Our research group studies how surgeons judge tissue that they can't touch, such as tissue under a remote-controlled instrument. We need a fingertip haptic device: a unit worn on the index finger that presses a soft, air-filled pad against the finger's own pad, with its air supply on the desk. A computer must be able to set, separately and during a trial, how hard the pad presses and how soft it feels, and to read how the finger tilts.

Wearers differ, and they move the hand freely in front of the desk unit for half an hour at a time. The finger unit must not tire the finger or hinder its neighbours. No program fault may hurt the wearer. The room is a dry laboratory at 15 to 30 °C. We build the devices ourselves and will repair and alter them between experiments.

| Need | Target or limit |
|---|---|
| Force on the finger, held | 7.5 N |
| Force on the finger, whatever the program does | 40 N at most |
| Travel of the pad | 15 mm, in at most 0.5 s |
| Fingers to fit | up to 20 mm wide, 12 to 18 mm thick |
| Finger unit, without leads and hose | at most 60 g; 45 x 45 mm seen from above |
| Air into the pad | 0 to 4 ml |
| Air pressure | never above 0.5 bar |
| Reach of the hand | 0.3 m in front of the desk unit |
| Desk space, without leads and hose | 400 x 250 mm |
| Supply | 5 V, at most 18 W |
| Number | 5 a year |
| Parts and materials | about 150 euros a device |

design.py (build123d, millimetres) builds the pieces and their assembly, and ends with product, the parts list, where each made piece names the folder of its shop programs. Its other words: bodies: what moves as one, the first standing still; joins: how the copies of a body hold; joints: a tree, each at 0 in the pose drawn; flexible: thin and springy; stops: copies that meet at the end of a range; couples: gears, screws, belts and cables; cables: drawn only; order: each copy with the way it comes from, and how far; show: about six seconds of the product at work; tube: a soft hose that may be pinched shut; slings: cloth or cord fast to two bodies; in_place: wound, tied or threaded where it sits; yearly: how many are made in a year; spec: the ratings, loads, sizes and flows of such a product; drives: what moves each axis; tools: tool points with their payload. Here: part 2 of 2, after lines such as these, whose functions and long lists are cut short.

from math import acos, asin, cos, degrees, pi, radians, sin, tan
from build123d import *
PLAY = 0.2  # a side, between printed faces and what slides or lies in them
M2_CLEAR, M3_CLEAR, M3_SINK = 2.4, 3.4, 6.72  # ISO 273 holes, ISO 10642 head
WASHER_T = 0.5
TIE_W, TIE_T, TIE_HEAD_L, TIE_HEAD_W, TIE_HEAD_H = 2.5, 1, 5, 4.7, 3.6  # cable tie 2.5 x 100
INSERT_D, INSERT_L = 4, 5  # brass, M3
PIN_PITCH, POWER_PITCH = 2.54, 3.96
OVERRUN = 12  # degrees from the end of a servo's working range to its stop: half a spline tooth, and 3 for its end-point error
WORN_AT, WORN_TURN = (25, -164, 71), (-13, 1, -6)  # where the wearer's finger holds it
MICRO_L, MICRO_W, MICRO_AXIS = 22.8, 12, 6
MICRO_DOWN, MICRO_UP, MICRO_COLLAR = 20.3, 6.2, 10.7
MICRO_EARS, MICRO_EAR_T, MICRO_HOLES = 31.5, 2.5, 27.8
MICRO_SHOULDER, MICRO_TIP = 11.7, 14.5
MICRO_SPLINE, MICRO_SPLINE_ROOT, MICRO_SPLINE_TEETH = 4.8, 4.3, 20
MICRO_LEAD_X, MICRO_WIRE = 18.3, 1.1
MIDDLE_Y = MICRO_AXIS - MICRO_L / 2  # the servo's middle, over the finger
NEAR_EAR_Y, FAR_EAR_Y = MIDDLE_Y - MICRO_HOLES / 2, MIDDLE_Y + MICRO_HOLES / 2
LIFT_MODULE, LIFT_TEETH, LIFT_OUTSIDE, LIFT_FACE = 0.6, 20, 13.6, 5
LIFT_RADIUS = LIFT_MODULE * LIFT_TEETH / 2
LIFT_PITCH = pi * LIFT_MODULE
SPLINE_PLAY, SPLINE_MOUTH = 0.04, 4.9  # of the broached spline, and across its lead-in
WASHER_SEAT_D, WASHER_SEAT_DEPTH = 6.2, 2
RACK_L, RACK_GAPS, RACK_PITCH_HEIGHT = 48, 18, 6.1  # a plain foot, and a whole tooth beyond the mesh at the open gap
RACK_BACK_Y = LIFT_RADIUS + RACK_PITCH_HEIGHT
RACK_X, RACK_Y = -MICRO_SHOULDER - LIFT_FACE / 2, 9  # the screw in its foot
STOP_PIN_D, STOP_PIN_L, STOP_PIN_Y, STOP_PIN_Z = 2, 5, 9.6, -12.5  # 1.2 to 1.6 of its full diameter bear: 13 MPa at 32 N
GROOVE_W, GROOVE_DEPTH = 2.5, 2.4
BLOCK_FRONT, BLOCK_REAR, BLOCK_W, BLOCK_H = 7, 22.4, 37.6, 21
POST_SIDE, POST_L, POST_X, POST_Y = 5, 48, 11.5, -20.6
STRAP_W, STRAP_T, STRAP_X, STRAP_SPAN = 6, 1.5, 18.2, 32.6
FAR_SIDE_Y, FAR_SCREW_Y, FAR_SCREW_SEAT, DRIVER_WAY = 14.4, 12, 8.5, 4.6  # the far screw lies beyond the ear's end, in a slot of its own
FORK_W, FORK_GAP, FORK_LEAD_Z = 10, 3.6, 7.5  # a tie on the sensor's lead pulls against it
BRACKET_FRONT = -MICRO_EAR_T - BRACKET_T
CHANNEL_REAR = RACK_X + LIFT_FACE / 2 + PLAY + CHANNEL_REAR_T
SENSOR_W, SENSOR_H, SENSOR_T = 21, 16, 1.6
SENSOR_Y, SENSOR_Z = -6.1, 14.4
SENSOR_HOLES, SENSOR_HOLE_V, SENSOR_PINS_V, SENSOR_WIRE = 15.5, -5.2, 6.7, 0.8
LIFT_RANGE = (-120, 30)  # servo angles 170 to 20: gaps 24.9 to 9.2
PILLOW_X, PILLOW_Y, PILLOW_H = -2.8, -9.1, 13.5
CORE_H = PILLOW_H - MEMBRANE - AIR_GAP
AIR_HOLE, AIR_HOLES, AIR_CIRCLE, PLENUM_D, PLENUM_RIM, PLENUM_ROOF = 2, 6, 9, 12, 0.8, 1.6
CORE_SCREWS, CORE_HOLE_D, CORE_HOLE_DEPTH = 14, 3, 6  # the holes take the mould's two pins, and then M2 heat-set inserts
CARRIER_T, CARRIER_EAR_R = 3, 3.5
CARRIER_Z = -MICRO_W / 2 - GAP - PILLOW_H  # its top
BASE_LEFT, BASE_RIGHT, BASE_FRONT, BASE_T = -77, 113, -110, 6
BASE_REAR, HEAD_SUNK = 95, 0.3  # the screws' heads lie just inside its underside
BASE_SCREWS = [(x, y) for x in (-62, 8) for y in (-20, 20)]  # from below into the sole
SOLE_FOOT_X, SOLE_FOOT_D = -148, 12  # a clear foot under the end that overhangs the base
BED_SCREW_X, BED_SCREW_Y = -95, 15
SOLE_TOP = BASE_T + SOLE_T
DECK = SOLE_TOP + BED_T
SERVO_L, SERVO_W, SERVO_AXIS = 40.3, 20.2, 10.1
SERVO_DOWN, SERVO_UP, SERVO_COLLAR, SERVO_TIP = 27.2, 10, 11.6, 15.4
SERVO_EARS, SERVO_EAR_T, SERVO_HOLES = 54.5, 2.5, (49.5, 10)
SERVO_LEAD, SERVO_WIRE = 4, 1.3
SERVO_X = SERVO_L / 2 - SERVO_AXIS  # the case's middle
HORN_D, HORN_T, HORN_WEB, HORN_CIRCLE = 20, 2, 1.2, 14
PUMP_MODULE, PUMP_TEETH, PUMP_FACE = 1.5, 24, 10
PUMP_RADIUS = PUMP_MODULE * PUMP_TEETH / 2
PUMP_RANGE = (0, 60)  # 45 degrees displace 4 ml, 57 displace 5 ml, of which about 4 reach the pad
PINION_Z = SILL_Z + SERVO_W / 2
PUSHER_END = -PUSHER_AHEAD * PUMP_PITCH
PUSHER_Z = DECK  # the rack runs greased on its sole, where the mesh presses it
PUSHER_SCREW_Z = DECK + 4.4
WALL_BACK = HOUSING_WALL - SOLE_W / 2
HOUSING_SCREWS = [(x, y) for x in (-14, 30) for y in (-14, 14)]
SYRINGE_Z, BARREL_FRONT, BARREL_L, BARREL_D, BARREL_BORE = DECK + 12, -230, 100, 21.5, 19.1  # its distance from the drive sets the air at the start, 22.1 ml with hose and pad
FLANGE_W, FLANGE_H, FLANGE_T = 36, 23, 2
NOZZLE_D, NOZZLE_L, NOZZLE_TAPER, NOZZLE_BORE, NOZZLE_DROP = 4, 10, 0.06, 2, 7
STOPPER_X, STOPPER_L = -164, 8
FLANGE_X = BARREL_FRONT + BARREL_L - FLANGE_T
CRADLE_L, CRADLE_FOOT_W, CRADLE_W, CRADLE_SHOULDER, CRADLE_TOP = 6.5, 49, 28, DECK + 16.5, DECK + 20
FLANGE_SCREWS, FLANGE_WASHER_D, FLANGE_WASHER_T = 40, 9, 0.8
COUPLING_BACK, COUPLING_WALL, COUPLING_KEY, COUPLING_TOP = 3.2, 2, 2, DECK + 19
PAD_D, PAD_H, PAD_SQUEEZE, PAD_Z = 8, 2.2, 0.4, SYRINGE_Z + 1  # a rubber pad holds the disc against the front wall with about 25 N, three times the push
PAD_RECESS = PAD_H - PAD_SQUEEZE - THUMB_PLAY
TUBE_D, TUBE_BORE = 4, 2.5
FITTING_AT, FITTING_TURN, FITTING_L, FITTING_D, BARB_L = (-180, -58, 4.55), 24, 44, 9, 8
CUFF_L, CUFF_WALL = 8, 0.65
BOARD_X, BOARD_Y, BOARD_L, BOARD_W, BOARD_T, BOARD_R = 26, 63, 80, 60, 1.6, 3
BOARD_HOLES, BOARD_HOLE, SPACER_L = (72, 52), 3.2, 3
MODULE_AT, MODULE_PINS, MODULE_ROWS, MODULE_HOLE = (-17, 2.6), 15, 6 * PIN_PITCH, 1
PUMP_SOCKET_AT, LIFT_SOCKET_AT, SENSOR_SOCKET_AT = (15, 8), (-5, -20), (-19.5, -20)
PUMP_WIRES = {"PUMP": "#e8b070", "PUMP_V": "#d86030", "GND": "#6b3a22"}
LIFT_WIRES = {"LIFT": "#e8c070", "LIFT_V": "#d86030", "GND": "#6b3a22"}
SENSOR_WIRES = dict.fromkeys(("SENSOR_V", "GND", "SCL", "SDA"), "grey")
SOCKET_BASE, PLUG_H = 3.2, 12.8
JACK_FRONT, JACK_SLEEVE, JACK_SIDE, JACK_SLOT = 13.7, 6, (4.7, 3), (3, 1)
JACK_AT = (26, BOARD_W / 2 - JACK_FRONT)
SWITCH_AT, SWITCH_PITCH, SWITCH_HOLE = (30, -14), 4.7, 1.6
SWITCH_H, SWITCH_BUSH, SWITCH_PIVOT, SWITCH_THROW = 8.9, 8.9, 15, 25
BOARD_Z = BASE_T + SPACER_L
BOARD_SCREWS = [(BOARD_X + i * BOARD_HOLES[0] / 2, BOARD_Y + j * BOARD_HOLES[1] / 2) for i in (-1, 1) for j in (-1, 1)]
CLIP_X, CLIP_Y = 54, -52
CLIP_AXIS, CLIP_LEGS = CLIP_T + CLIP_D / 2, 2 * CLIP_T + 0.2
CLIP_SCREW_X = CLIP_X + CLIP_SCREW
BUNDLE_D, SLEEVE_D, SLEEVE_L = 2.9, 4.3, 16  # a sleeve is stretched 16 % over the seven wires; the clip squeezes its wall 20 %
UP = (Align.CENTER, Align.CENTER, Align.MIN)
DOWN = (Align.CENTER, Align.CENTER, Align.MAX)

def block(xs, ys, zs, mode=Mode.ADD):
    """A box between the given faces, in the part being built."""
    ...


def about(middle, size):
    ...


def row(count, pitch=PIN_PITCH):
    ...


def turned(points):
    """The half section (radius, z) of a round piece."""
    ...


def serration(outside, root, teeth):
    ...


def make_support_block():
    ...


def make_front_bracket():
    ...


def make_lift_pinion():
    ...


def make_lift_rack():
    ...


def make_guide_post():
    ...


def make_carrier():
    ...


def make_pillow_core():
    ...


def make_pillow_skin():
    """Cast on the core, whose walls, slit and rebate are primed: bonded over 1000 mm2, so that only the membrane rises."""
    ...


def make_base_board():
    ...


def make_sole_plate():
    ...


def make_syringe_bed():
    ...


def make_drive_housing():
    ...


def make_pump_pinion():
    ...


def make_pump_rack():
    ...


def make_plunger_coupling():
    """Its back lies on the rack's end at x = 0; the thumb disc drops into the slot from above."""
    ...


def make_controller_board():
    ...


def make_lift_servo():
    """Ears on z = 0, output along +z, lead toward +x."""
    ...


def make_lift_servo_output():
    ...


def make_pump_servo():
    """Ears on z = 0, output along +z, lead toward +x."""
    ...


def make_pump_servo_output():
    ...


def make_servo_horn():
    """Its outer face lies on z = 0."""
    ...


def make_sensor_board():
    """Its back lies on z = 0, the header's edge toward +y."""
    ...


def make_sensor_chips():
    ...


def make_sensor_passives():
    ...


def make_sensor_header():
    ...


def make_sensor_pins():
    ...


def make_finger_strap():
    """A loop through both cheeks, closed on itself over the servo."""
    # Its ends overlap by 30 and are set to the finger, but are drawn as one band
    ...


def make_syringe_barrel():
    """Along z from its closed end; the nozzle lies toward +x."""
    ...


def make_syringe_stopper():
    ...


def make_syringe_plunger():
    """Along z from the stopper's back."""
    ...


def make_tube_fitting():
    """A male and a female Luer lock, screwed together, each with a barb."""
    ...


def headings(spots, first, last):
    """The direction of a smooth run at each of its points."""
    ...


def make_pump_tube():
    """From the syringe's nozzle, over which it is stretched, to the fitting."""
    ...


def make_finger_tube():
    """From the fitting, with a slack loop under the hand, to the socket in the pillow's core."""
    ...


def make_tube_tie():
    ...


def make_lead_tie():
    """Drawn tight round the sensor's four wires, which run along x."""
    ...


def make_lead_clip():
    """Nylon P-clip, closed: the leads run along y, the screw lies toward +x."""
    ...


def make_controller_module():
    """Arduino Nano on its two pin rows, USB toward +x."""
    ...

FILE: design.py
def make_controller_chips():
    with BuildPart() as chips:
        with Locations((0, 0, PIN_PITCH + BOARD_T)):
            with Locations((5, 0)):
                Box(7, 7, 1, rotation=(0, 0, 45), align=UP)  # ATmega328P
            with Locations((-5, 0)):
                Box(3, 6, 2, align=UP)  # reset button
            with Locations((18.5, 0)):
                Box(9, 7.7, 4, align=UP)  # USB mini-B
            with Locations((20.5, 0, 0.4)):
                Box(6, 6.9, 3.2, align=UP, mode=Mode.SUBTRACT)
    return chips.part


def make_socket(ways, pitch=PIN_PITCH, depth=5.8, contact=0.8):
    """KK header: the wall at -y keys the plug."""
    with BuildPart() as socket:
        Box(ways * pitch, depth, SOCKET_BASE, align=UP)
        block(about(0, (ways - 1) * pitch), (-depth / 2, 0.9 - depth / 2), (0, 11.7))
        with Locations(*[(x, 0, -3.4) for x in row(ways, pitch)]):
            Cylinder(contact / 2, 14.1, align=UP)
    return socket.part


def make_plug(ways, pitch=PIN_PITCH, depth=5.8, contact=0.8):
    with BuildPart() as plug:
        block(about(0, ways * pitch + 0.5), (-depth / 2, depth / 2 - 0.5), (0, PLUG_H))
        block(about(0, (ways - 1) * pitch + PLAY), (-depth / 2, 0.95 - depth / 2), (0, PLUG_H), Mode.SUBTRACT)
        with Locations(*[(x, 0) for x in row(ways, pitch)]):
            Cylinder(contact / 2 - 0.01, 8, align=UP, mode=Mode.SUBTRACT)
            with Locations((0, 0, PLUG_H)):
                Box(contact + 1, contact + 1.4, 3, align=DOWN, mode=Mode.SUBTRACT)
    return plug.part


def make_supply_socket():
    """For a 5.5 x 2.5 barrel plug, which enters from +y."""
    with BuildPart() as jack:
        block(about(0, 9), (JACK_FRONT - 3.5, JACK_FRONT), (0, 11))
        block(about(0, 9), (-0.8, JACK_FRONT), (0, 6.5))
        with Locations(Location((0, JACK_FRONT, 6.5), (-90, 0, 0))):
            Cylinder(4, 14.5, align=DOWN)
            Hole(6.4 / 2, 9.5)
            with Locations((0, 0, -1)):
                Cylinder(2.45 / 2, 9, align=DOWN)
        with Locations((0, 0), (0, JACK_SLEEVE)):
            Box(2.4, 0.4, 7)
        with Locations((-JACK_SIDE[0], JACK_SIDE[1])):
            Box(0.5, 2.4, 7)
    return jack.part


def make_power_switch():
    with BuildPart() as switch:
        Box(6.9, 12.7, SWITCH_H, align=UP)
        Cylinder(6.35 / 2, SWITCH_H + SWITCH_BUSH, align=UP)
        with Locations((0, 0, SWITCH_PIVOT)):
            Sphere(2.05, mode=Mode.SUBTRACT)
            Cone(1.7, 2.5, SWITCH_H + SWITCH_BUSH - SWITCH_PIVOT, align=UP, mode=Mode.SUBTRACT)
        with GridLocations(0, SWITCH_PITCH, 1, 3):
            Box(0.4, 1.2, 3.2, align=DOWN)
    return switch.part


def make_switch_lever():
    """A bat handle on its pivot ball."""
    with BuildPart() as lever:
        Cone(1, 1.5, 13, align=UP)
        fillet(lever.edges().group_by(Axis.Z)[-1], 1)
        Sphere(2)
    return lever.part


# ---------------------------------------------------------------- standard parts
def make_cap_screw(d, length, head, key):
    with BuildPart() as screw:
        Cylinder(head / 2, d, align=UP)
        chamfer(screw.edges().group_by(Axis.Z)[-1], d / 10)
        Cylinder(d / 2, length, align=DOWN)
        chamfer(screw.edges().group_by(Axis.Z)[0], d / 8)
        with BuildSketch(Plane.XY.offset(d)):
            RegularPolygon(key / 2, 6, major_radius=False)
        extrude(amount=-0.55 * d, mode=Mode.SUBTRACT)
    return screw.part


def make_pan_screw(d, length, head, height, pointed=False):
    tip = [(0.1 * d, -length), (d / 2, 0.8 * d - length)] if pointed else [(0.38 * d, -length), (d / 2, 0.12 * d - length)]
    with BuildPart() as screw:
        revolve(turned([(0, -length), *tip, (d / 2, 0), (head / 2, 0), (head / 2, height), (0, height)]), Axis.Z)
        fillet(screw.edges().filter_by(GeomType.CIRCLE).group_by(Axis.Z)[-1], 0.5 * height)
        with Locations((0, 0, height)), PolarLocations(0, 2, angular_range=180):
            Box(0.5 * head, 0.12 * head, 0.6 * height, align=DOWN, mode=Mode.SUBTRACT)
    return screw.part


def make_button_screw(d, length, head, height, key):
    with BuildPart() as screw:
        Cylinder(head / 2, height, align=UP)
        fillet(screw.edges().group_by(Axis.Z)[-1], 0.85 * height)
        Cylinder(d / 2, length, align=DOWN)
        with BuildSketch(Plane.XY.offset(height)):
            RegularPolygon(key / 2, 6, major_radius=False)
        extrude(amount=-0.75 * height, mode=Mode.SUBTRACT)
    return screw.part


def make_countersunk_screw(d, length, head, key):
    with BuildPart() as screw:
        revolve(turned([(0, -length), (d / 2, -length), (d / 2, (d - head) / 2), (head / 2, 0), (0, 0)]), Axis.Z)
        with BuildSketch():
            RegularPolygon(key / 2, 6, major_radius=False)
        extrude(amount=-0.45 * d, mode=Mode.SUBTRACT)
    return screw.part


def make_lock_nut(d, flats, hexagon, height):
    with BuildPart() as nut:
        with BuildSketch():
            RegularPolygon(flats / 2, 6, major_radius=False)
        extrude(amount=hexagon)
        with Locations((0, 0, hexagon)):
            Cone(0.95 * flats / 2, 0.8 * flats / 2, height - hexagon, align=UP)
        Hole(d / 2)
    return nut.part


def make_stop_pin():
    """ISO 8746, as driven: its ridges lie in the wall of the hole."""
    with BuildPart() as pin:
        with BuildSketch(Plane.XZ):
            with BuildLine():
                TangentArc((0, 1.2), (3.5 / 2, 0), tangent=(1, 0))
                Polyline((3.5 / 2, 0), (STOP_PIN_D / 2, 0), (STOP_PIN_D / 2, 0.6 - STOP_PIN_L), (0.38 * STOP_PIN_D, -STOP_PIN_L), (0, -STOP_PIN_L), (0, 1.2))
            make_face()
        revolve(axis=Axis.Z)
    return pin.part


def make_rubber_foot(d, height):
    """Its adhesive face lies on z = 0."""
    with BuildPart() as foot:
        Cone(0.42 * d, d / 2, height, align=DOWN)
        fillet(foot.edges().group_by(Axis.Z)[0], 0.25 * height)
    return foot.part


def make_ring(bore, outside, height, align=UP):
    """A washer, spacer, sleeve or threaded insert."""
    with BuildPart() as ring:
        Cylinder(outside / 2, height, align=align)
        Hole(bore / 2)
    return ring.part


# ---------------------------------------------------------------- places
def pose(origin, z_dir, x_dir):
    return Plane(origin, x_dir, z_dir).location


def point(place, x=0, y=0, z=0):
    return tuple(round(v, 6) for v in (place * Pos(x, y, z)).position)


def way(place, x, y, z):
    return tuple(round(v, 9) for v in (place * Pos(x, y, z)).position - place.position)


SENSOR_SCREWS = [(y, SENSOR_Z + SENSOR_HOLE_V) for y in about(SENSOR_Y, SENSOR_HOLES)]
LIFT_RATIO, PUMP_RATIO = radians(LIFT_RADIUS), radians(PUMP_RADIUS)  # mm a degree
LIFT_STOPS = ((LIFT_RANGE[0] - OVERRUN) * LIFT_RATIO, (LIFT_RANGE[1] + OVERRUN) * LIFT_RATIO)
PUMP_STOP = (PUMP_RANGE[1] + OVERRUN) * PUMP_RATIO
GROOVE_Y = RACK_BACK_Y - STOP_PIN_Y
GROOVE_ENDS = [STOP_PIN_Z - CARRIER_Z - lift + side * (GROOVE_W - STOP_PIN_D) / 2 for lift, side in zip(reversed(LIFT_STOPS), (1, -1))]  # centres, from the rack's foot
CARRIER_SCREWS = [(RACK_X - PILLOW_X, RACK_Y - PILLOW_Y), (POST_X - PILLOW_X, POST_Y - PILLOW_Y)]
PINION_SPLINE = serration(MICRO_SPLINE + SPLINE_PLAY, MICRO_SPLINE_ROOT + SPLINE_PLAY, MICRO_SPLINE_TEETH)
BED_SCREWS = [(BED_SCREW_X, -BED_SCREW_Y), (BED_SCREW_X, BED_SCREW_Y)]
SERVO_SCREWS = [(x, z) for x in about(SERVO_X, SERVO_HOLES[0]) for z in about(PINION_Z, SERVO_HOLES[1])]
BASE_INSERTS = BOARD_SCREWS + [(CLIP_SCREW_X, CLIP_Y)]
SOLE_THREADS = BED_SCREWS + HOUSING_SCREWS + BASE_SCREWS

FORWARD, BACKWARD, UNDER = Rot(0, -90, 0), Rot(0, 90, 0), Rot(180, 0, 0)  # the way a screw's head faces: -x, +x, -z
UNIT = Location(WORN_AT, WORN_TURN)
LIFT_SERVO = UNIT * pose((0, 0, 0), (-1, 0, 0), (0, 1, 0))
LIFT_SHAFT = LIFT_SERVO * Rot(0, 0, -degrees((CARRIER_Z + RACK_L) % LIFT_PITCH / LIFT_RADIUS))  # a tooth stands in a gap of the rack
LEAD_TIE_X = MICRO_DOWN + PLAY - TIE_HEAD_W / 2  # its head lies against the fork
PINION_SEAT = MICRO_SHOULDER + LIFT_FACE - WASHER_SEAT_DEPTH
SENSOR = UNIT * pose((BRACKET_FRONT, SENSOR_Y, SENSOR_Z), (-1, 0, 0), (0, -1, 0))
PILLOW = UNIT * Pos(PILLOW_X, PILLOW_Y, CARRIER_Z)
PUMP_SERVO = pose((0, WALL_BACK, PINION_Z), (0, 1, 0), (-1, 0, 0))
HORN = PUMP_SERVO * Pos(0, 0, SERVO_TIP + HORN_WEB)
BARREL = pose((BARREL_FRONT, 0, SYRINGE_Z), (1, 0, 0), (0, 0, -1))
NOZZLE = BARREL * Pos(NOZZLE_DROP, 0, -NOZZLE_L)
FITTING = Pos(FITTING_AT) * Rot(0, 0, FITTING_TURN) * Rot(0, 90, 0)
BOARD_TOP = Pos(BOARD_X, BOARD_Y, BOARD_Z + BOARD_T)
MODULE = BOARD_TOP * Pos(MODULE_AT) * Rot(0, 0, 180)

# How the two tubes lie on the desk
PUMP_TUBE_WAY = [(-267, -7, 24), (-279, -32, 16), (-262, -63, 9), (-225, -73, 5.5)]
FINGER_TUBE_WAY = [(-132, -43, 6), (-107, -45, 8.5), (-78, -56, 11.5), (-54, -70, 17), (-32, -82, 20.5), (-2, -98, 18), (23, -120, 9.5), (46, -142, 3.4), (74, -158, 2.2), (104, -160, 2.2),
                   (118, -143, 2.4), (101, -126, 4.5), (72, -126, 8.5), (54, -140, 11), (41, -157, 11), (30, -174, 14), (21, -182, 25)]

# How the leads to the hand lie: 0.54 m between sleeve and clip, so that they reach further than the air line
HAND_SLEEVE = UNIT * pose((34, 30, -8.5), (0.1, 0.7, -0.7), (7, 0, 1))
THROUGH_SLEEVE = row(4, SLEEVE_L / 2)  # straight through it, and a little beyond each end
TETHER = [*[point(HAND_SLEEVE, 0, 0, z) for z in THROUGH_SLEEVE], (78, -120, 26), (112, -114, 10), (150, -110, 2.6), (190, -82, 1.6), (200, -20, 1.6), (186, 34, 1.6), (156, 50, 1.6),
          (131, 25, 1.6), (131, -30, 2.4), (123, -67, 7.6), (100, -85, 7.8), (72, -87, 7.6), (57, -77, 8.6), *[(CLIP_X, CLIP_Y + y, BASE_T + CLIP_AXIS) for y in THROUGH_SLEEVE]]


def ribbon(d, colours, route, first, last):
    """Wires along a route of (point, step from wire to wire); where they are bunched, (point, [offset of each wire])."""
    wires = []
    for k, (offset, colour) in enumerate(zip(row(len(colours), 1), colours)):
        spots = [Vector(*at) + (Vector(*step[k]) if isinstance(step, list) else Vector(*step) * offset) for at, step in route]
        wires.append({"d": d, "finish": colour + " plastic", "through": [["frame", list(p), list(w)] for p, w in zip(spots, headings(spots, first, last))]})
    return wires


def tether(*bunch):
    """Both leads as one bundle, from the sleeve at the hand, round a slack loop, through the clip; bunch: each wire's place in it (across, up)."""
    spots = [Vector(p) for p in TETHER]
    ways = headings(spots, spots[1] - spots[0], spots[-1] - spots[-2])
    frames = [Plane((0, 0, 0), x_dir=w.cross(Vector(0, 0, 1)), z_dir=-w) for w in ways]
    return [(tuple(p), [tuple(frame.from_local_coords(at)) for at in bunch]) for p, frame in zip(spots, frames)]


def on_unit(*route):
    return [(point(UNIT, *at), way(UNIT, *step)) for at, step in route]


def into_plug(place, pitch=PIN_PITCH):
    return [(point(BOARD_TOP, *place, SOCKET_BASE + PLUG_H + rise), (pitch, 0, 0)) for rise in (2, -2.5)]


PUMP_LEAD = [(point(PUMP_SERVO, SERVO_AXIS + 1.5, 0, SERVO_LEAD - SERVO_DOWN), (0, 0, -1.3)), ((-17, -42, PINION_Z), (0, 0, -1.3)), ((-28, -42, 48.5), (0.3, -0.9, -0.9)), ((-36, -42, 37), (0.9, -0.9, -0.1)),
             ((-32.5, -42, 23.5), (0.8, -0.9, 0.5)), ((-19, -42, 13), (0.3, -1, 0.8)), ((6, -41, 8.5), (0, -1.2, 0.5)), ((34, -39, 8), (0.3, -1.3, 0)), ((44, -32, 7.6), (1.1, -0.7, 0)),
             ((45.5, -20, 7.6), (1.3, 0, 0)), ((45, 6, 9.5), (1.3, 0, 0)), ((45, 22, 20), (1.3, 0, 0)), ((44, 36, 40), (1.3, 0, 0)), ((42, 55, 48), (1.4, 0, 0)), ((41, 68, 39), (2.6, 0, 0)),
             *into_plug(PUMP_SOCKET_AT, POWER_PITCH)]
# The sensor's lead is anchored in the block; the sleeve ties the lift servo's lead to it, behind a slack loop.
LIFT_LEAD = [*on_unit(*[((MICRO_LEAD_X + x, MICRO_AXIS + y, 0), (0, 0, 1.1)) for x, y in ((0, -1.2), (1, 1.2), (3.4, 2.2))], ((26, 8.6, 0), (0, 0, 1.1)), ((33, 8.6, 1), (0, 0, 1.1)), ((42, 9, 4), (-0.6, 0, 0.9)),
                      ((48, 11.5, 9.5), (-1, 0, 0.4)), ((46, 17, 13.5), (-0.6, -0.6, -0.7)), ((39, 18.5, 10), (0.2, -0.8, -0.8)), ((35.3, 19, 3.7), (0.3, -0.9, -0.6))),
             *tether((0.3, 0.85), (0.9, 0), (0.3, -0.85)), ((54.5, -22, 8.4), (0.7, 0, -0.9)), ((53, 10, 7.4), (1.1, 0, 0)), ((51, 29, 11), (0.9, 0.6, 0)),
             ((41, 36, 26), (0.2, 1.1, 0)), ((31, 39, 39), (0.7, 0.8, 0)), ((22, 42.5, 36), (1.7, 0.4, 0)), *into_plug(LIFT_SOCKET_AT)]
SENSOR_LEAD = [*on_unit(((BRACKET_FRONT + 3.1, SENSOR_Y - 2 * PIN_PITCH, SENSOR_Z + SENSOR_PINS_V - 0.3), (0, PIN_PITCH, 0)), ((-2.2, -8.5, 14.5), (0, 1.2, 0)), ((0.2, SENSOR_Y, 8.8), (0, 0.8, 0)),
                        *[((x, SENSOR_Y, z), (0, SENSOR_WIRE, 0)) for x, z in ((5, 6.6), (10, 6.6), (16, FORK_LEAD_Z), (LEAD_TIE_X, FORK_LEAD_Z), (BLOCK_REAR, FORK_LEAD_Z))],
                        ((26.2, -3.5, 7.4), (-0.6, 0.55, 0)), ((28, 4, 6.5), (-0.8, 0.1, 0)), ((29.5, 13, 5), (-0.75, 0.2, 0.25))),
               *tether((-0.78, -0.72), (-0.2, 0), (-1.05, 0), (-0.78, 0.72)), ((51.5, -22, 8), (-0.7, 0, 0.4)), ((49.2, 9, 7.2), (-0.8, 0, 0)), ((45.5, 29, 8), (-0.6, -0.5, 0)),
               ((34, 32.5, 17), (-0.1, -0.8, 0)), ((22, 35, 37), (0.1, -0.8, 0)), ((9, 41.5, 38), (1.2, -0.9, 0)), *into_plug(SENSOR_SOCKET_AT)]

if __name__ == "__main__":
    corner_screw, core_screw = make_cap_screw(3, 12, 5.5, 2.5), make_cap_screw(2, 8, 3.8, 1.5)
    sensor_screw, lock_nut, core_insert = make_pan_screw(2, 12, 4, 1.6), make_lock_nut(2, 4, 1.6, 2.2), make_ring(2, CORE_HOLE_D, 4, DOWN)
    long_screw, housing_screw, washer = make_pan_screw(3, 16, 5.6, 2.4), make_pan_screw(3, 12, 5.6, 2.4), make_ring(3.2, 7, WASHER_T)
    tapping_screw, horn_screw = make_pan_screw(2.9, 9.5, 5.5, 2.4, True), make_pan_screw(2.2, 6.5, 4.2, 1.8, True)
    spacer, base_screw, insert = make_ring(3.2, 6, SPACER_L), make_countersunk_screw(3, 12, M3_SINK, 2), make_ring(3, INSERT_D, INSERT_L, DOWN)
    board_screw, flange_washer, sleeve = make_pan_screw(3, 10, 5.6, 2.4), make_ring(3.2, FLANGE_WASHER_D, FLANGE_WASHER_T), make_ring(BUNDLE_D, SLEEVE_D, SLEEVE_L, Align.CENTER)
    assembly = Compound(children=[
        make_base_board(),  # Base board-1
        Pos(0, 0, BASE_T) * make_sole_plate(),  # Sole plate-1
        *[Pos(x, y, HEAD_SUNK) * UNDER * base_screw for x, y in BASE_SCREWS],  # Base screw
        *[Pos(x, y, BASE_T) * insert for x, y in BASE_INSERTS],  # Base insert
        Pos(SOLE_FOOT_X, 0, BASE_T) * make_rubber_foot(SOLE_FOOT_D, BASE_T),  # Sole foot-1
        Pos(0, 0, SOLE_TOP) * make_syringe_bed(),  # Syringe bed-1
        Pos(0, 0, SOLE_TOP) * make_drive_housing(),  # Drive housing-1
        *[Pos(x, y, DECK) * washer for x, y in BED_SCREWS],  # Washer
        *[Pos(x, y, DECK + WASHER_T) * long_screw for x, y in BED_SCREWS],  # Bed screw
        *[Pos(x, y, DECK) * housing_screw for x, y in HOUSING_SCREWS],  # Housing screw
        PUMP_SERVO * make_pump_servo(),  # Pump servo-1
        *[Pos(x, WALL_BACK + SERVO_EAR_T, z) * Rot(-90, 0, 0) * washer for x, z in SERVO_SCREWS],  # Washer
        *[Pos(x, WALL_BACK + SERVO_EAR_T + WASHER_T, z) * Rot(-90, 0, 0) * tapping_screw for x, z in SERVO_SCREWS],  # Tapping screw
        PUMP_SERVO * make_pump_servo_output(),  # Pump servo output-1
        HORN * make_servo_horn(),  # Servo horn-1
        PUMP_SERVO * Pos(0, 0, -WALL_BACK - PUMP_FACE / 2) * make_pump_pinion(),  # Pump pinion-1
        *[HORN * Rot(0, 0, 90 * k) * Pos(HORN_CIRCLE / 2, 0, -HORN_T) * UNDER * horn_screw for k in range(4)],  # Horn screw
        HORN * make_ring(3.2, 7, WASHER_T),  # Spline washer-1
        HORN * Pos(0, 0, WASHER_T) * make_pan_screw(3, 6, 5.6, 2.4),  # Spline screw-1
        Pos(PUSHER_END, 0, PUSHER_Z) * make_pump_rack(),  # Pump rack-1
        Pos(PUSHER_END, 0, PUSHER_SCREW_Z) * FORWARD * insert,  # Rack insert-1
        Pos(PUSHER_END, 0, PUSHER_Z) * make_plunger_coupling(),  # Plunger coupling-1
        Pos(PUSHER_END - COUPLING_BACK, 0, PUSHER_SCREW_Z) * FORWARD * make_countersunk_screw(3, 8, M3_SINK, 2),  # Coupling screw-1
        Pos(PUSHER_END - COUPLING_BACK + PAD_RECESS, 0, PAD_Z) * BACKWARD * make_rubber_foot(PAD_D, PAD_H),  # Coupling pad-1
        *[Pos(FLANGE_X - CRADLE_L, y, SYRINGE_Z) * FORWARD * insert for y in about(0, FLANGE_SCREWS)],  # Cradle insert
        *[Pos(FLANGE_X + FLANGE_T, y, SYRINGE_Z) * BACKWARD * flange_washer for y in about(0, FLANGE_SCREWS)],  # Flange washer
        *[Pos(FLANGE_X + FLANGE_T + FLANGE_WASHER_T, y, SYRINGE_Z) * BACKWARD * corner_screw for y in about(0, FLANGE_SCREWS)],  # Flange screw
        BARREL * make_syringe_barrel(),  # Syringe barrel-1
        BARREL * Pos(0, 0, STOPPER_X - BARREL_FRONT) * make_syringe_stopper(),  # Syringe stopper-1
        BARREL * Pos(0, 0, STOPPER_X + STOPPER_L - BARREL_FRONT) * make_syringe_plunger(),  # Syringe plunger-1
        make_pump_tube(),  # Pump tube-1
        NOZZLE * Pos(0, 0, CUFF_L / 2) * make_tube_tie(),  # Tube tie-1
        FITTING * make_tube_fitting(),  # Tube fitting-1
        make_finger_tube(),  # Finger tube-1
        *[Pos(x, y, BASE_T) * spacer for x, y in BOARD_SCREWS],  # Spacer
        Pos(BOARD_X, BOARD_Y, BOARD_Z) * make_controller_board(),  # Controller board-1
        *[Pos(x, y, BOARD_Z + BOARD_T) * board_screw for x, y in BOARD_SCREWS],  # Board screw
        MODULE * make_controller_module(),  # Controller module-1
        MODULE * make_controller_chips(),  # Controller chips-1
        BOARD_TOP * Pos(JACK_AT) * make_supply_socket(),  # Supply socket-1
        BOARD_TOP * Pos(SWITCH_AT) * make_power_switch(),  # Power switch-1
        BOARD_TOP * Pos(*SWITCH_AT, SWITCH_PIVOT) * Rot(SWITCH_THROW / 2, 0, 0) * make_switch_lever(),  # Switch lever-1
        BOARD_TOP * Pos(PUMP_SOCKET_AT) * make_socket(3, POWER_PITCH, 10, 1.3),  # Pump socket-1
        BOARD_TOP * Pos(*PUMP_SOCKET_AT, SOCKET_BASE) * make_plug(3, POWER_PITCH, 10, 1.3),  # Pump plug-1
        BOARD_TOP * Pos(LIFT_SOCKET_AT) * make_socket(3),  # Servo socket-1
        BOARD_TOP * Pos(*LIFT_SOCKET_AT, SOCKET_BASE) * make_plug(3),  # Servo plug-1
        BOARD_TOP * Pos(SENSOR_SOCKET_AT) * make_socket(4),  # Sensor socket-1
        BOARD_TOP * Pos(*SENSOR_SOCKET_AT, SOCKET_BASE) * make_plug(4),  # Sensor plug-1
        Pos(CLIP_X, CLIP_Y, BASE_T) * make_lead_clip(),  # Lead clip-1
        Pos(CLIP_SCREW_X, CLIP_Y, BASE_T + CLIP_LEGS) * washer,  # Washer-7
        Pos(CLIP_SCREW_X, CLIP_Y, BASE_T + CLIP_LEGS + WASHER_T) * make_pan_screw(3, 8, 5.6, 2.4),  # Clip screw-1
        *[place * sleeve for place in (Pos(CLIP_X, CLIP_Y, BASE_T + CLIP_AXIS) * Rot(90, 0, 0), HAND_SLEEVE)],  # Lead sleeve
        UNIT * Pos(LEAD_TIE_X, SENSOR_Y, FORK_LEAD_Z) * make_lead_tie(),  # Lead tie-1
        UNIT * make_support_block(),  # Support block-1
        UNIT * Pos(STRAP_X, MIDDLE_Y, 0) * make_finger_strap(),  # Finger strap-1
        LIFT_SERVO * make_lift_servo(),  # Lift servo-1
        UNIT * make_front_bracket(),  # Front bracket-1
        UNIT * Pos(BRACKET_FRONT, NEAR_EAR_Y, 0) * FORWARD * make_pan_screw(2.2, 13, 4.2, 1.8, True),  # Near ear screw-1
        UNIT * Pos(FAR_SCREW_SEAT, FAR_SCREW_Y, 0) * BACKWARD * make_pan_screw(2.2, 16, 4.2, 1.8, True),  # Far ear screw-1
        UNIT * Pos(CHANNEL_REAR, STOP_PIN_Y, STOP_PIN_Z) * BACKWARD * make_stop_pin(),  # Stop pin-1
        SENSOR * make_sensor_board(),  # Sensor board-1
        SENSOR * make_sensor_chips(),  # Sensor chips-1
        SENSOR * make_sensor_passives(),  # Sensor passives-1
        SENSOR * make_sensor_header(),  # Sensor header-1
        SENSOR * make_sensor_pins(),  # Sensor pins-1
        *[UNIT * Pos(-MICRO_EAR_T, y, z) * BACKWARD * sensor_screw for y, z in SENSOR_SCREWS],  # Sensor screw
        *[SENSOR * Pos(u, SENSOR_HOLE_V, SENSOR_T) * lock_nut for u in about(0, SENSOR_HOLES)],  # Sensor nut
        LIFT_SHAFT * make_lift_servo_output(),  # Lift servo output-1
        LIFT_SHAFT * Pos(0, 0, MICRO_SHOULDER) * make_lift_pinion(),  # Lift pinion-1
        LIFT_SHAFT * Pos(0, 0, PINION_SEAT) * make_ring(2.7, 6, WASHER_T),  # Pinion washer-1
        LIFT_SHAFT * Pos(0, 0, PINION_SEAT + WASHER_T) * make_button_screw(2.5, 5, 4.7, 1.4, 1.5),  # Pinion screw-1
        UNIT * pose((RACK_X - LIFT_FACE / 2, RACK_BACK_Y, CARRIER_Z), (1, 0, 0), (0, 0, 1)) * make_lift_rack(),  # Lift rack-1
        UNIT * pose((POST_X - POST_SIDE / 2, POST_Y, CARRIER_Z), (1, 0, 0), (0, 0, 1)) * make_guide_post(),  # Guide post-1
        PILLOW * Pos(0, 0, -CARRIER_T) * make_carrier(),  # Carrier-1
        *[PILLOW * Pos(x, y, -CARRIER_T) * UNDER * corner_screw for x, y in CARRIER_SCREWS],  # Corner screw
        PILLOW * make_pillow_core(),  # Pillow core-1
        PILLOW * make_pillow_skin(),  # Pillow skin-1
        *[PILLOW * Pos(0, y, 0) * UNDER * core_insert for y in about(0, CORE_SCREWS)],  # Core insert
        *[PILLOW * Pos(0, y, -CARRIER_T) * UNDER * core_screw for y in about(0, CORE_SCREWS)],  # Core screw
    ])


def copies(name, last, first=1):
    return [f"{name}-{k}" for k in range(first, last + 1)]


def put(names, direction=None, travel=20):
    return {"put": names if isinstance(names, list) else [names], **({"from": list(direction), "travel": travel} if direction else {})}


def thread(d, pitch, start, end):
    return {"male": False, "d": d, "pitch": pitch, "from": list(start), "to": list(end)}


ABOVE, BELOW, BEHIND, LEFT, RIGHT = (0, 0, 1), (0, 0, -1), (0, 1, 0), (-1, 0, 0), (1, 0, 0)
TIP, HAND, NAIL, PAD = way(UNIT, -1, 0, 0), way(UNIT, 1, 0, 0), way(UNIT, 0, 0, 1), way(UNIT, 0, 0, -1)
MICRO_SERVO = "hobby servo micro MG92B, metal gears, 0.30 N m, 5 V 1 A"
STANDARD_SERVO = "hobby servo standard 40.3 x 20.2, digital, metal gears, 1.17 N m, 5 V 2.5 A"
SYRINGE = "syringe 20 ml, eccentric Luer slip"
INERTIAL_SENSOR = "inertial sensor module GY-521 (MPU-6050), I2C, 5 V 4 mA"
NANO = "microcontroller module Arduino Nano, USB, 5 V"
SWITCH = "miniature toggle switch SPDT, on-on, board pins, 28 V DC 5 A"
SENSOR_COPIES = ["Sensor board-1", "Sensor chips-1", "Sensor passives-1", "Sensor header-1", "Sensor pins-1"]
SOCKETS, PLUGS = ([f"{lead} {half}-1" for lead in ("Pump", "Servo", "Sensor")] for half in ("socket", "plug"))
SOLDERED = ["Controller module-1", "Supply socket-1", "Power switch-1", *SOCKETS]

product = {
    "name": "Fingertip haptic device with syringe pump",
    "yearly": 5,
    "pieces": {
        "Support block": {"folder": "support_block", "material": "PLA", "finish": "#c0202c plastic"},
        "Front bracket": {"folder": "front_bracket", "material": "PLA", "finish": "#f07820 plastic"},
        "Lift pinion": {"folder": "lift_pinion", "material": "acrylic", "finish": "clear"},
        "Lift rack": {"folder": "lift_rack", "material": "acrylic", "finish": "clear"},
        "Guide post": {"folder": "guide_post", "material": "acrylic", "finish": "clear"},
        "Carrier": {"folder": "carrier", "material": "acrylic", "finish": "clear"},
        "Pillow core": {"folder": "pillow_core", "material": "PLA", "finish": "#f07820 plastic"},
        "Pillow skin": {"folder": "pillow_skin", "material": "silicone", "finish": "#dcb4a8 rubber"},  # Shore 10 A

        "Base board": {"folder": "base_board", "material": "plywood", "finish": "maple"},
        "Sole plate": {"folder": "sole_plate", "material": "acrylic", "finish": "clear"},
        "Syringe bed": {"folder": "syringe_bed", "material": "PLA", "finish": "#55575a plastic"},
        "Drive housing": {"folder": "drive_housing", "material": "PLA", "finish": "#f07820 plastic"},
        "Pump pinion": {"folder": "pump_pinion", "material": "PLA", "finish": "black plastic"},
        "Pump rack": {"folder": "pump_rack", "material": "PLA", "finish": "black plastic"},
        "Plunger coupling": {"folder": "plunger_coupling", "material": "PETG", "finish": "clear"},
        "Controller board": {"folder": "controller_board", "material": "FR4", "finish": "green plastic"},
        "Lift servo": {"bought": MICRO_SERVO, "material": "pa6, glass-filled", "finish": "black plastic", "grams": 13.2},
        "Lift servo output": {"bought": MICRO_SERVO, "material": "steel", "finish": "steel", "grams": 0.6, "threads": [thread(2.5, 0.45, (0, 0, MICRO_TIP), (0, 0, MICRO_TIP - 5.5))]},
        "Pump servo": {"bought": STANDARD_SERVO, "material": "pa6, glass-filled", "finish": "black plastic", "grams": 51},
        "Pump servo output": {"bought": STANDARD_SERVO, "material": "brass", "finish": "brass", "grams": 1.2, "threads": [thread(3, 0.5, (0, 0, SERVO_TIP), (0, 0, SERVO_TIP - 6))]},
        "Servo horn": {"bought": "round servo horn 20 mm, 25-tooth spline", "material": "pom", "finish": "black plastic", "grams": 1},
        "Sensor board": {"bought": INERTIAL_SENSOR, "material": "FR4", "finish": "#27386e plastic", "grams": 1.1},
        "Sensor chips": {"bought": INERTIAL_SENSOR, "material": "epoxy", "finish": "black plastic", "grams": 0.06},
        "Sensor passives": {"bought": INERTIAL_SENSOR, "material": "ceramic", "finish": "#c8b898 plastic", "grams": 0.04},
        "Sensor header": {"bought": INERTIAL_SENSOR, "material": "pbt", "finish": "black plastic", "grams": 0.16},
        "Sensor pins": {"bought": INERTIAL_SENSOR, "material": "brass", "finish": "gold", "grams": 0.35},
        "Finger strap": {"bought": "hook-and-loop strap 6 x 150", "material": "fabric", "finish": "black fabric", "grams": 0.5},
        "Syringe barrel": {"bought": SYRINGE, "material": "PP", "finish": "clear", "grams": 7.5},
        "Syringe stopper": {"bought": SYRINGE, "material": "rubber", "finish": "black rubber", "grams": 1.8},
        "Syringe plunger": {"bought": SYRINGE, "material": "PP", "finish": "clear", "grams": 4.6},
        "Pump tube": {"bought": "silicone tube 4 x 2.5, 180 long", "material": "silicone", "finish": "clear", "tube": TUBE_D, "grams": 1.9},
        "Finger tube": {"bought": "soft polyurethane tube 4 x 2.5, 490 long", "material": "TPU", "finish": "clear", "tube": TUBE_D, "grams": 4.6},
        "Tube tie": {"bought": "cable tie 2.5 x 100, nylon, 80 N", "material": "pa66", "finish": "black plastic", "grams": 0.1, "flexible": True},
        "Lead tie": {"bought": "nylon cable tie 2.5 x 100, 80 N, closed on a flat lead", "material": "pa66", "finish": "black plastic", "grams": 0.1},
        "Lead clip": {"bought": "nylon P-clip 4 mm, 10 wide, M4, black", "material": "pa6", "finish": "black plastic", "grams": 0.55, "flexible": True},
        "Lead sleeve": {"bought": "silicone sleeve 4 x 2.5, 16 long", "material": "silicone", "finish": "black rubber", "grams": 0.15},
        "Sole foot": {"bought": "FOOT 12x6", "finish": "clear"},
        "Coupling pad": {"bought": "FOOT 8x2.2", "finish": "clear"},
        # Two halves, which are unscrewed to vent the line and set its zero, drawn as one
        "Tube fitting": {"bought": "Luer lock coupling with barbs for 2.5 bore", "material": "PP", "finish": "white plastic", "grams": 1},
        "Controller module": {"bought": NANO, "material": "FR4", "finish": "#1f4f9a plastic", "grams": 5.8},
        "Controller chips": {"bought": NANO, "material": "epoxy", "finish": "dark grey plastic", "grams": 1.2},
        "Supply socket": {"bought": "barrel power jack DC-005, pin 2.5, 24 V 5 A", "material": "pbt", "finish": "black plastic", "grams": 1.8},
        "Power switch": {"bought": SWITCH, "material": "zinc steel", "finish": "zinc steel", "grams": 3.5},
        "Switch lever": {"bought": SWITCH, "material": "brass", "finish": "chrome", "grams": 0.7},
        "Pump socket": {"bought": "keyed header KK 396, 3 ways, 7 A", "material": "pa66 and brass", "finish": "white plastic", "grams": 1},
        "Pump plug": {"bought": "keyed plug KK 396, 3 ways, 7 A", "material": "pa66 and brass", "finish": "black plastic", "grams": 1.4},
        "Servo socket": {"bought": "keyed header KK 254, 3 ways, 4 A", "material": "pa66 and brass", "finish": "white plastic", "grams": 0.4},
        "Sensor socket": {"bought": "keyed header KK 254, 4 ways, 4 A", "material": "pa66 and brass", "finish": "white plastic", "grams": 0.5},
        "Servo plug": {"bought": "keyed plug KK 254, 3 ways, 4 A", "material": "pa66 and brass", "finish": "black plastic", "grams": 0.5},
        "Sensor plug": {"bought": "keyed plug KK 254, 4 ways, 4 A", "material": "pa66 and brass", "finish": "black plastic", "grams": 0.6},
        "Spacer": {"bought": "nylon board spacer 6 x 3.2 x 3", "material": "pa6", "finish": "natural white nylon", "grams": 0.07},
        "Washer": {"bought": "ISO7089 M3"},
        "Base screw": {"bought": "ISO10642 M3x12", "finish": "stainless steel"},
        "Base insert": {"bought": "barbed press-in insert for wood, M3 x 5, brass, hole 4", "material": "brass", "finish": "brass", "grams": 0.25, "threads": [thread(3, 0.5, (0, 0, 0), (0, 0, -INSERT_L))]},
        "Board screw": {"bought": "ISO7045 M3x10"},
        "Clip screw": {"bought": "ISO7045 M3x8"},
        "Cradle insert": {"bought": "INSERT M3x5"},
        "Flange washer": {"bought": "large or penny washer ISO7093 M3, 9 x 0.8, zinc steel", "material": "mild steel", "finish": "zinc steel", "grams": 0.35},
        "Flange screw": {"bought": "ISO4762 M3x12", "finish": "stainless steel"},
        "Bed screw": {"bought": "ISO7045 M3x16"},
        "Housing screw": {"bought": "ISO7045 M3x12"},
        "Tapping screw": {"bought": "TAPPING 2.9x9.5"},
        "Horn screw": {"bought": "TAPPING 2.2x6.5"},
        "Spline washer": {"bought": "DIN137 M3"},
        "Spline screw": {"bought": "ISO7045 M3x6"},
        "Rack insert": {"bought": "INSERT M3x5"},
        "Coupling screw": {"bought": "ISO10642 M3x8", "finish": "stainless steel"},
        "Near ear screw": {"bought": "TAPPING 2.2x13"},
        "Far ear screw": {"bought": "TAPPING 2.2x16"},
        "Stop pin": {"bought": "grooved pin 2 x 5, round head, steel, ISO 8746", "material": "mild steel", "finish": "zinc steel", "grams": 0.17},
        "Sensor screw": {"bought": "ISO7045 M2x12"},
        "Sensor nut": {"bought": "ISO10511 M2"},
        "Pinion washer": {"bought": "DIN137 M2.5", "finish": "zinc steel"},
        "Pinion screw": {"bought": "ISO7380 M2.5x5", "finish": "stainless steel"},
        "Corner screw": {"bought": "ISO4762 M3x12", "finish": "stainless steel"},
        "Core insert": {"bought": "INSERT M2x4"},
        "Core screw": {"bought": "ISO4762 M2x8", "finish": "stainless steel"},
    },
    "bodies": {
        "frame": ["Base board-1"],
        "lift pinion": ["Lift servo output-1", "Lift pinion-1", "Pinion washer-1", "Pinion screw-1"],
        "platform": ["Lift rack-1", "Guide post-1", "Carrier-1", "Pillow core-1", "Pillow skin-1", *copies("Corner screw", 2), *copies("Core insert", 2), *copies("Core screw", 2)],
        "pump pinion": ["Pump servo output-1", "Servo horn-1", "Pump pinion-1", "Spline washer-1", "Spline screw-1", *copies("Horn screw", 4)],
        "plunger": ["Pump rack-1", "Rack insert-1", "Plunger coupling-1", "Coupling screw-1", "Coupling pad-1", "Syringe plunger-1", "Syringe stopper-1"],
        "switch lever": ["Switch lever-1"],
    },
    "joins": [
        ["Pillow skin-1", "Pillow core-1", "overmould"],
        ["Stop pin-1", "Front bracket-1", "press"],
        *[[insert, "Base board-1", "press"] for insert in copies("Base insert", 5)],
        # The five inserts in the prints are melted in with a hot iron, not pressed cold
        *[[insert, "Pillow core-1", "press"] for insert in copies("Core insert", 2)],
        ["Rack insert-1", "Pump rack-1", "press"],
        *[[insert, "Syringe bed-1", "press"] for insert in copies("Cradle insert", 2)],
        ["Coupling pad-1", "Plunger coupling-1", "glue"],
        ["Sole foot-1", "Sole plate-1", "glue"],
        ["Lead clip-1", "Lead sleeve-1", "clamp"],
        # The tubes are stretched by hand over the nozzle and the barbs
        ["Pump tube-1", "Syringe barrel-1", "press"],
        ["Tube tie-1", "Pump tube-1", "clamp"],
        ["Pump tube-1", "Tube fitting-1", "press"],
        ["Finger tube-1", "Tube fitting-1", "press"],
        ["Finger tube-1", "Pillow core-1", "glue"],
        *[[part, "Controller board-1", "solder"] for part in SOLDERED],
        # The plugs hold by their contacts and friction ramps, and pull off by hand
        *[[plug, socket, "press"] for plug, socket in zip(PLUGS, SOCKETS)],
    ],
    "joints": [
        {"name": "lift drive", "type": "hinge", "on": "frame", "moves": "lift pinion", "at": point(UNIT, RACK_X), "axis": HAND, "range": list(LIFT_RANGE)},
        {"name": "lift", "type": "slide", "on": "frame", "moves": "platform", "at": point(UNIT, POST_X, POST_Y), "axis": NAIL, "range": [a * LIFT_RATIO for a in LIFT_RANGE]},
        {"name": "pump drive", "type": "hinge", "on": "frame", "moves": "pump pinion", "at": [0, 0, PINION_Z], "axis": [0, 1, 0], "range": list(PUMP_RANGE)},
        {"name": "stroke", "type": "slide", "on": "frame", "moves": "plunger", "at": [0, 0, PUSHER_SCREW_Z], "axis": [-1, 0, 0], "range": [a * PUMP_RATIO for a in PUMP_RANGE]},
        {"name": "servo power", "type": "hinge", "on": "frame", "moves": "switch lever", "at": point(BOARD_TOP, *SWITCH_AT, SWITCH_PIVOT), "axis": [-1, 0, 0], "range": [0, SWITCH_THROW]},
    ],
    "stops": [
        *[{"joint": "lift", "at": lift, "between": ["Lift rack-1", "Stop pin-1"]} for lift in LIFT_STOPS],
        {"joint": "stroke", "at": PUMP_STOP, "between": ["Plunger coupling-1", "Syringe bed-1"]},
    ],
    "couples": [
        {"follows": "lift", "drive": "lift drive", "ratio": LIFT_RATIO, "between": ["Lift rack-1", "Lift pinion-1"]},
        {"follows": "stroke", "drive": "pump drive", "ratio": PUMP_RATIO, "between": ["Pump rack-1", "Pump pinion-1"]},
    ],
    # Peak is each servo's own stall torque, rated a third of it; the board lets the lift reach 0.19. The controller's limits end both travels 12 degrees short of their stops.
    "drives": [
        {"joint": "lift drive", "by": ["Lift servo-1", "Lift servo output-1"], "rated": 0.1, "peak": 0.3, "speed": 460},
        {"joint": "pump drive", "by": ["Pump servo-1", "Pump servo output-1"], "rated": 0.39, "peak": 1.17, "speed": 545},
    ],
    "tools": [{"on": "Pillow skin-1", "at": point(PILLOW, 0, 0, PILLOW_H), "payload_kg": 0.75}],  # 7.5 N on the finger pad
    "slings": [["Finger tube-1", "frame", "platform"]],
    # Supply: a 5 V 4 A adapter, which limits its own current, plugs into the supply socket; a quick 4 A fuse guards against a larger one.
    # Servo rail, 5 V, 3.1 A with both stalled: through the power switch, which cuts both drives, to the two servos' sockets.
    # Logic rail, 5 V, 50 mA: from the computer's USB, or from the supply through a 0.2 A resettable fuse and a 1 A diode.
    # Pump servo, 2.5 A: its own driver and potentiometer; pulses from D2 through 1 k; pump lead (signal, plus, ground), which bears the adapter's 4 A.
    # Pump stall: a shunt and amplifier give its current to A7 at 1 V an ampere; over 1 A for 0.3 s the controller draws back, or else a 1 A resettable fuse opens.
    # Lift servo, 1 A: its own driver and potentiometer; pulses from D4 through 1 k; lift lead (signal, plus, ground).
    # Force limit: a shunt and amplifier give the lift's current to A6 at 5 V an ampere; over 0.4 A (0.10 N m) the controller lowers the pillow.
    # Behind them a current limiter passes 0.55 A, 0.64 at most (0.19 N m). It is on only while D3 is driven low, so the watchdog's reset of a hung program frees the finger.
    # A reservoir of 4700 uF behind the limiter feeds the lift servo's starts and reversals.
    # The pump's plug has a pitch of 3.96 and the lift's of 2.54, so they can't be swapped; the lift lead is lengthened to reach the hand.
    # Inertial sensor, 4 mA, behind a 0.1 A resettable fuse: I2C data on A4, clock on A5; sensor lead (plus, ground, clock, data), soldered to the pins' roots
    "cables": [
        *ribbon(SERVO_WIRE, PUMP_WIRES.values(), PUMP_LEAD, LEFT, (0, 0, -1)),
        *ribbon(MICRO_WIRE, LIFT_WIRES.values(), LIFT_LEAD, way(UNIT, 0, 1, 0), (0, 0, -1)),
        *ribbon(SENSOR_WIRE, SENSOR_WIRES.values(), SENSOR_LEAD, PAD, (0, 0, -1)),
    ],
    "order": [
        {"group": "base", "steps": [
            put("Base board-1"),
            put(copies("Base insert", 5), ABOVE, 8),
            put("Sole plate-1", ABOVE),
            put(copies("Base screw", 4), BELOW),
            put("Sole foot-1", BELOW),
            put(copies("Spacer", 4), ABOVE),
            {"group": "controller", "steps": [
                put("Controller board-1"),
                put(["Controller module-1", "Controller chips-1"], ABOVE, 8),
                put(["Power switch-1", "Switch lever-1"], ABOVE, 8),
                put(["Supply socket-1", *SOCKETS], ABOVE, 8)]},
            put("@controller", ABOVE),
            put(copies("Board screw", 4), ABOVE)]},
        put("@base"),
        put("Drive housing-1", ABOVE),
        put(copies("Housing screw", 4), ABOVE),
        {"group": "pusher", "steps": [put("Pump rack-1"), put("Rack insert-1", LEFT, 8), put("Plunger coupling-1", LEFT, 8), put("Coupling screw-1", LEFT), put("Coupling pad-1", LEFT, 10)]},
        put("@pusher", LEFT, 75),
        {"group": "bed", "steps": [put("Syringe bed-1"), put(copies("Cradle insert", 2), LEFT, 8)]},
        put("@bed", LEFT, 35),
        put(copies("Washer", 2), ABOVE),
        put(copies("Bed screw", 2), ABOVE),
        put(["Pump servo-1", "Pump servo output-1"], BEHIND, 30),  # it is screwed down as it lies on the sill
        put(copies("Washer", 6, 3), BEHIND),
        put(copies("Tapping screw", 4), BEHIND),
        {"group": "pump wheel", "steps": [put("Pump pinion-1"), put("Servo horn-1", (0, -1, 0), 8), put(copies("Horn screw", 4), (0, -1, 0), 10)]},
        put("@pump wheel", BEHIND, 15),
        put("Spline washer-1", BEHIND),
        put("Spline screw-1", BEHIND),
        put(["Syringe barrel-1", "Syringe stopper-1", "Syringe plunger-1"], ABOVE, 25),
        put(copies("Flange washer", 2), RIGHT, 10),
        put(copies("Flange screw", 2), RIGHT, 14),
        {"group": "finger unit", "steps": [
            put("Front bracket-1"),
            put(SENSOR_COPIES, TIP),
            put(copies("Sensor screw", 2), HAND, 14),
            put(copies("Sensor nut", 2), TIP, 10),
            put("Lift rack-1", PAD, 35),
            put("Stop pin-1", HAND, 8),
            put(["Lift servo-1", "Lift servo output-1"], HAND, 18),
            put("Support block-1", HAND, 24),
            put("Near ear screw-1", TIP, 15),
            put("Far ear screw-1", HAND, 32),
            put("Guide post-1", PAD, 30),
            {"group": "pillow", "steps": [
                put("Pillow core-1"),
                put("Pillow skin-1", NAIL, 15),  # cast on the core, in the mould that closes from this side
                put(copies("Core insert", 2), PAD, 8),
                put("Carrier-1", PAD, 8),
                put(copies("Core screw", 2), PAD, 10)]},
            put("@pillow", PAD, 16),
            put(copies("Corner screw", 2), PAD, 14),
            put("Lift pinion-1", TIP, 8),
            put("Pinion washer-1", TIP, 8),
            put("Pinion screw-1", TIP, 8),
            {"put": ["Lead tie-1"], "in_place": "tied"},
            {"put": ["Finger strap-1"], "in_place": "threaded"}]},
        put("@finger unit", ABOVE, 40),
        put("Tube fitting-1", ABOVE),
        # The tubes are laid on the desk and pushed on at their ends, with the plunger drawn back and the pillow flat
        {"put": ["Pump tube-1"], "in_place": "threaded"},
        {"put": ["Tube tie-1"], "in_place": "tied"},
        {"put": ["Finger tube-1"], "in_place": "threaded"},
        {"put": copies("Lead sleeve", 2), "in_place": "threaded"},
        put(PLUGS, ABOVE, 12),
        {"put": ["Lead clip-1"], "in_place": "opened"},
        put("Washer-7", ABOVE, 12),
        put("Clip screw-1", ABOVE, 12),
    ],
    "show": [
        {"move": {"lift drive": LIFT_RANGE[0]}, "seconds": 1},
        {"move": {"pump drive": 23}, "seconds": 0.6},
        {"move": {"lift drive": LIFT_RANGE[1]}, "seconds": 1.1},
        {"move": {"lift drive": -90}, "seconds": 0.9},
        {"move": {"pump drive": 57}, "seconds": 0.8},
        {"move": {"lift drive": 15}, "seconds": 0.9},
        {"move": {"lift drive": 0, "pump drive": 0}, "seconds": 0.9},
    ],
    "spec": {
        "grams": 550,
        "volts": 5,
        "watts": 18,
        "work": [
            {"drive": "lift drive", "by": "motor", "out": "lift", "travel": 15, "newtons": 7.5, "rated": 100},
            {"drive": "pump drive", "by": "motor", "out": "stroke", "travel": 18.8, "newtons": 8.33, "rated": 390},
        ],
        "loads": [{"on": "Pillow core-1", "newtons": 7.5, "way": PAD, "at": point(PILLOW, 0, 0, CORE_H)}],
        # 0.052 bar with the pillow free at 4 ml, 0.32 pressed to the core; vented before the session, the closed line reaches 0.44 at most, with the plunger at its stop and the membrane pressed to the core.
        "flows": [{"of": "air", "bar": 0.5, "in": [BARREL_FRONT + 10, 0, SYRINGE_Z], "out": point(PILLOW, AIR_CIRCLE / 2, 0, CORE_H - 0.5), "bore": 1.5}],
    },
}
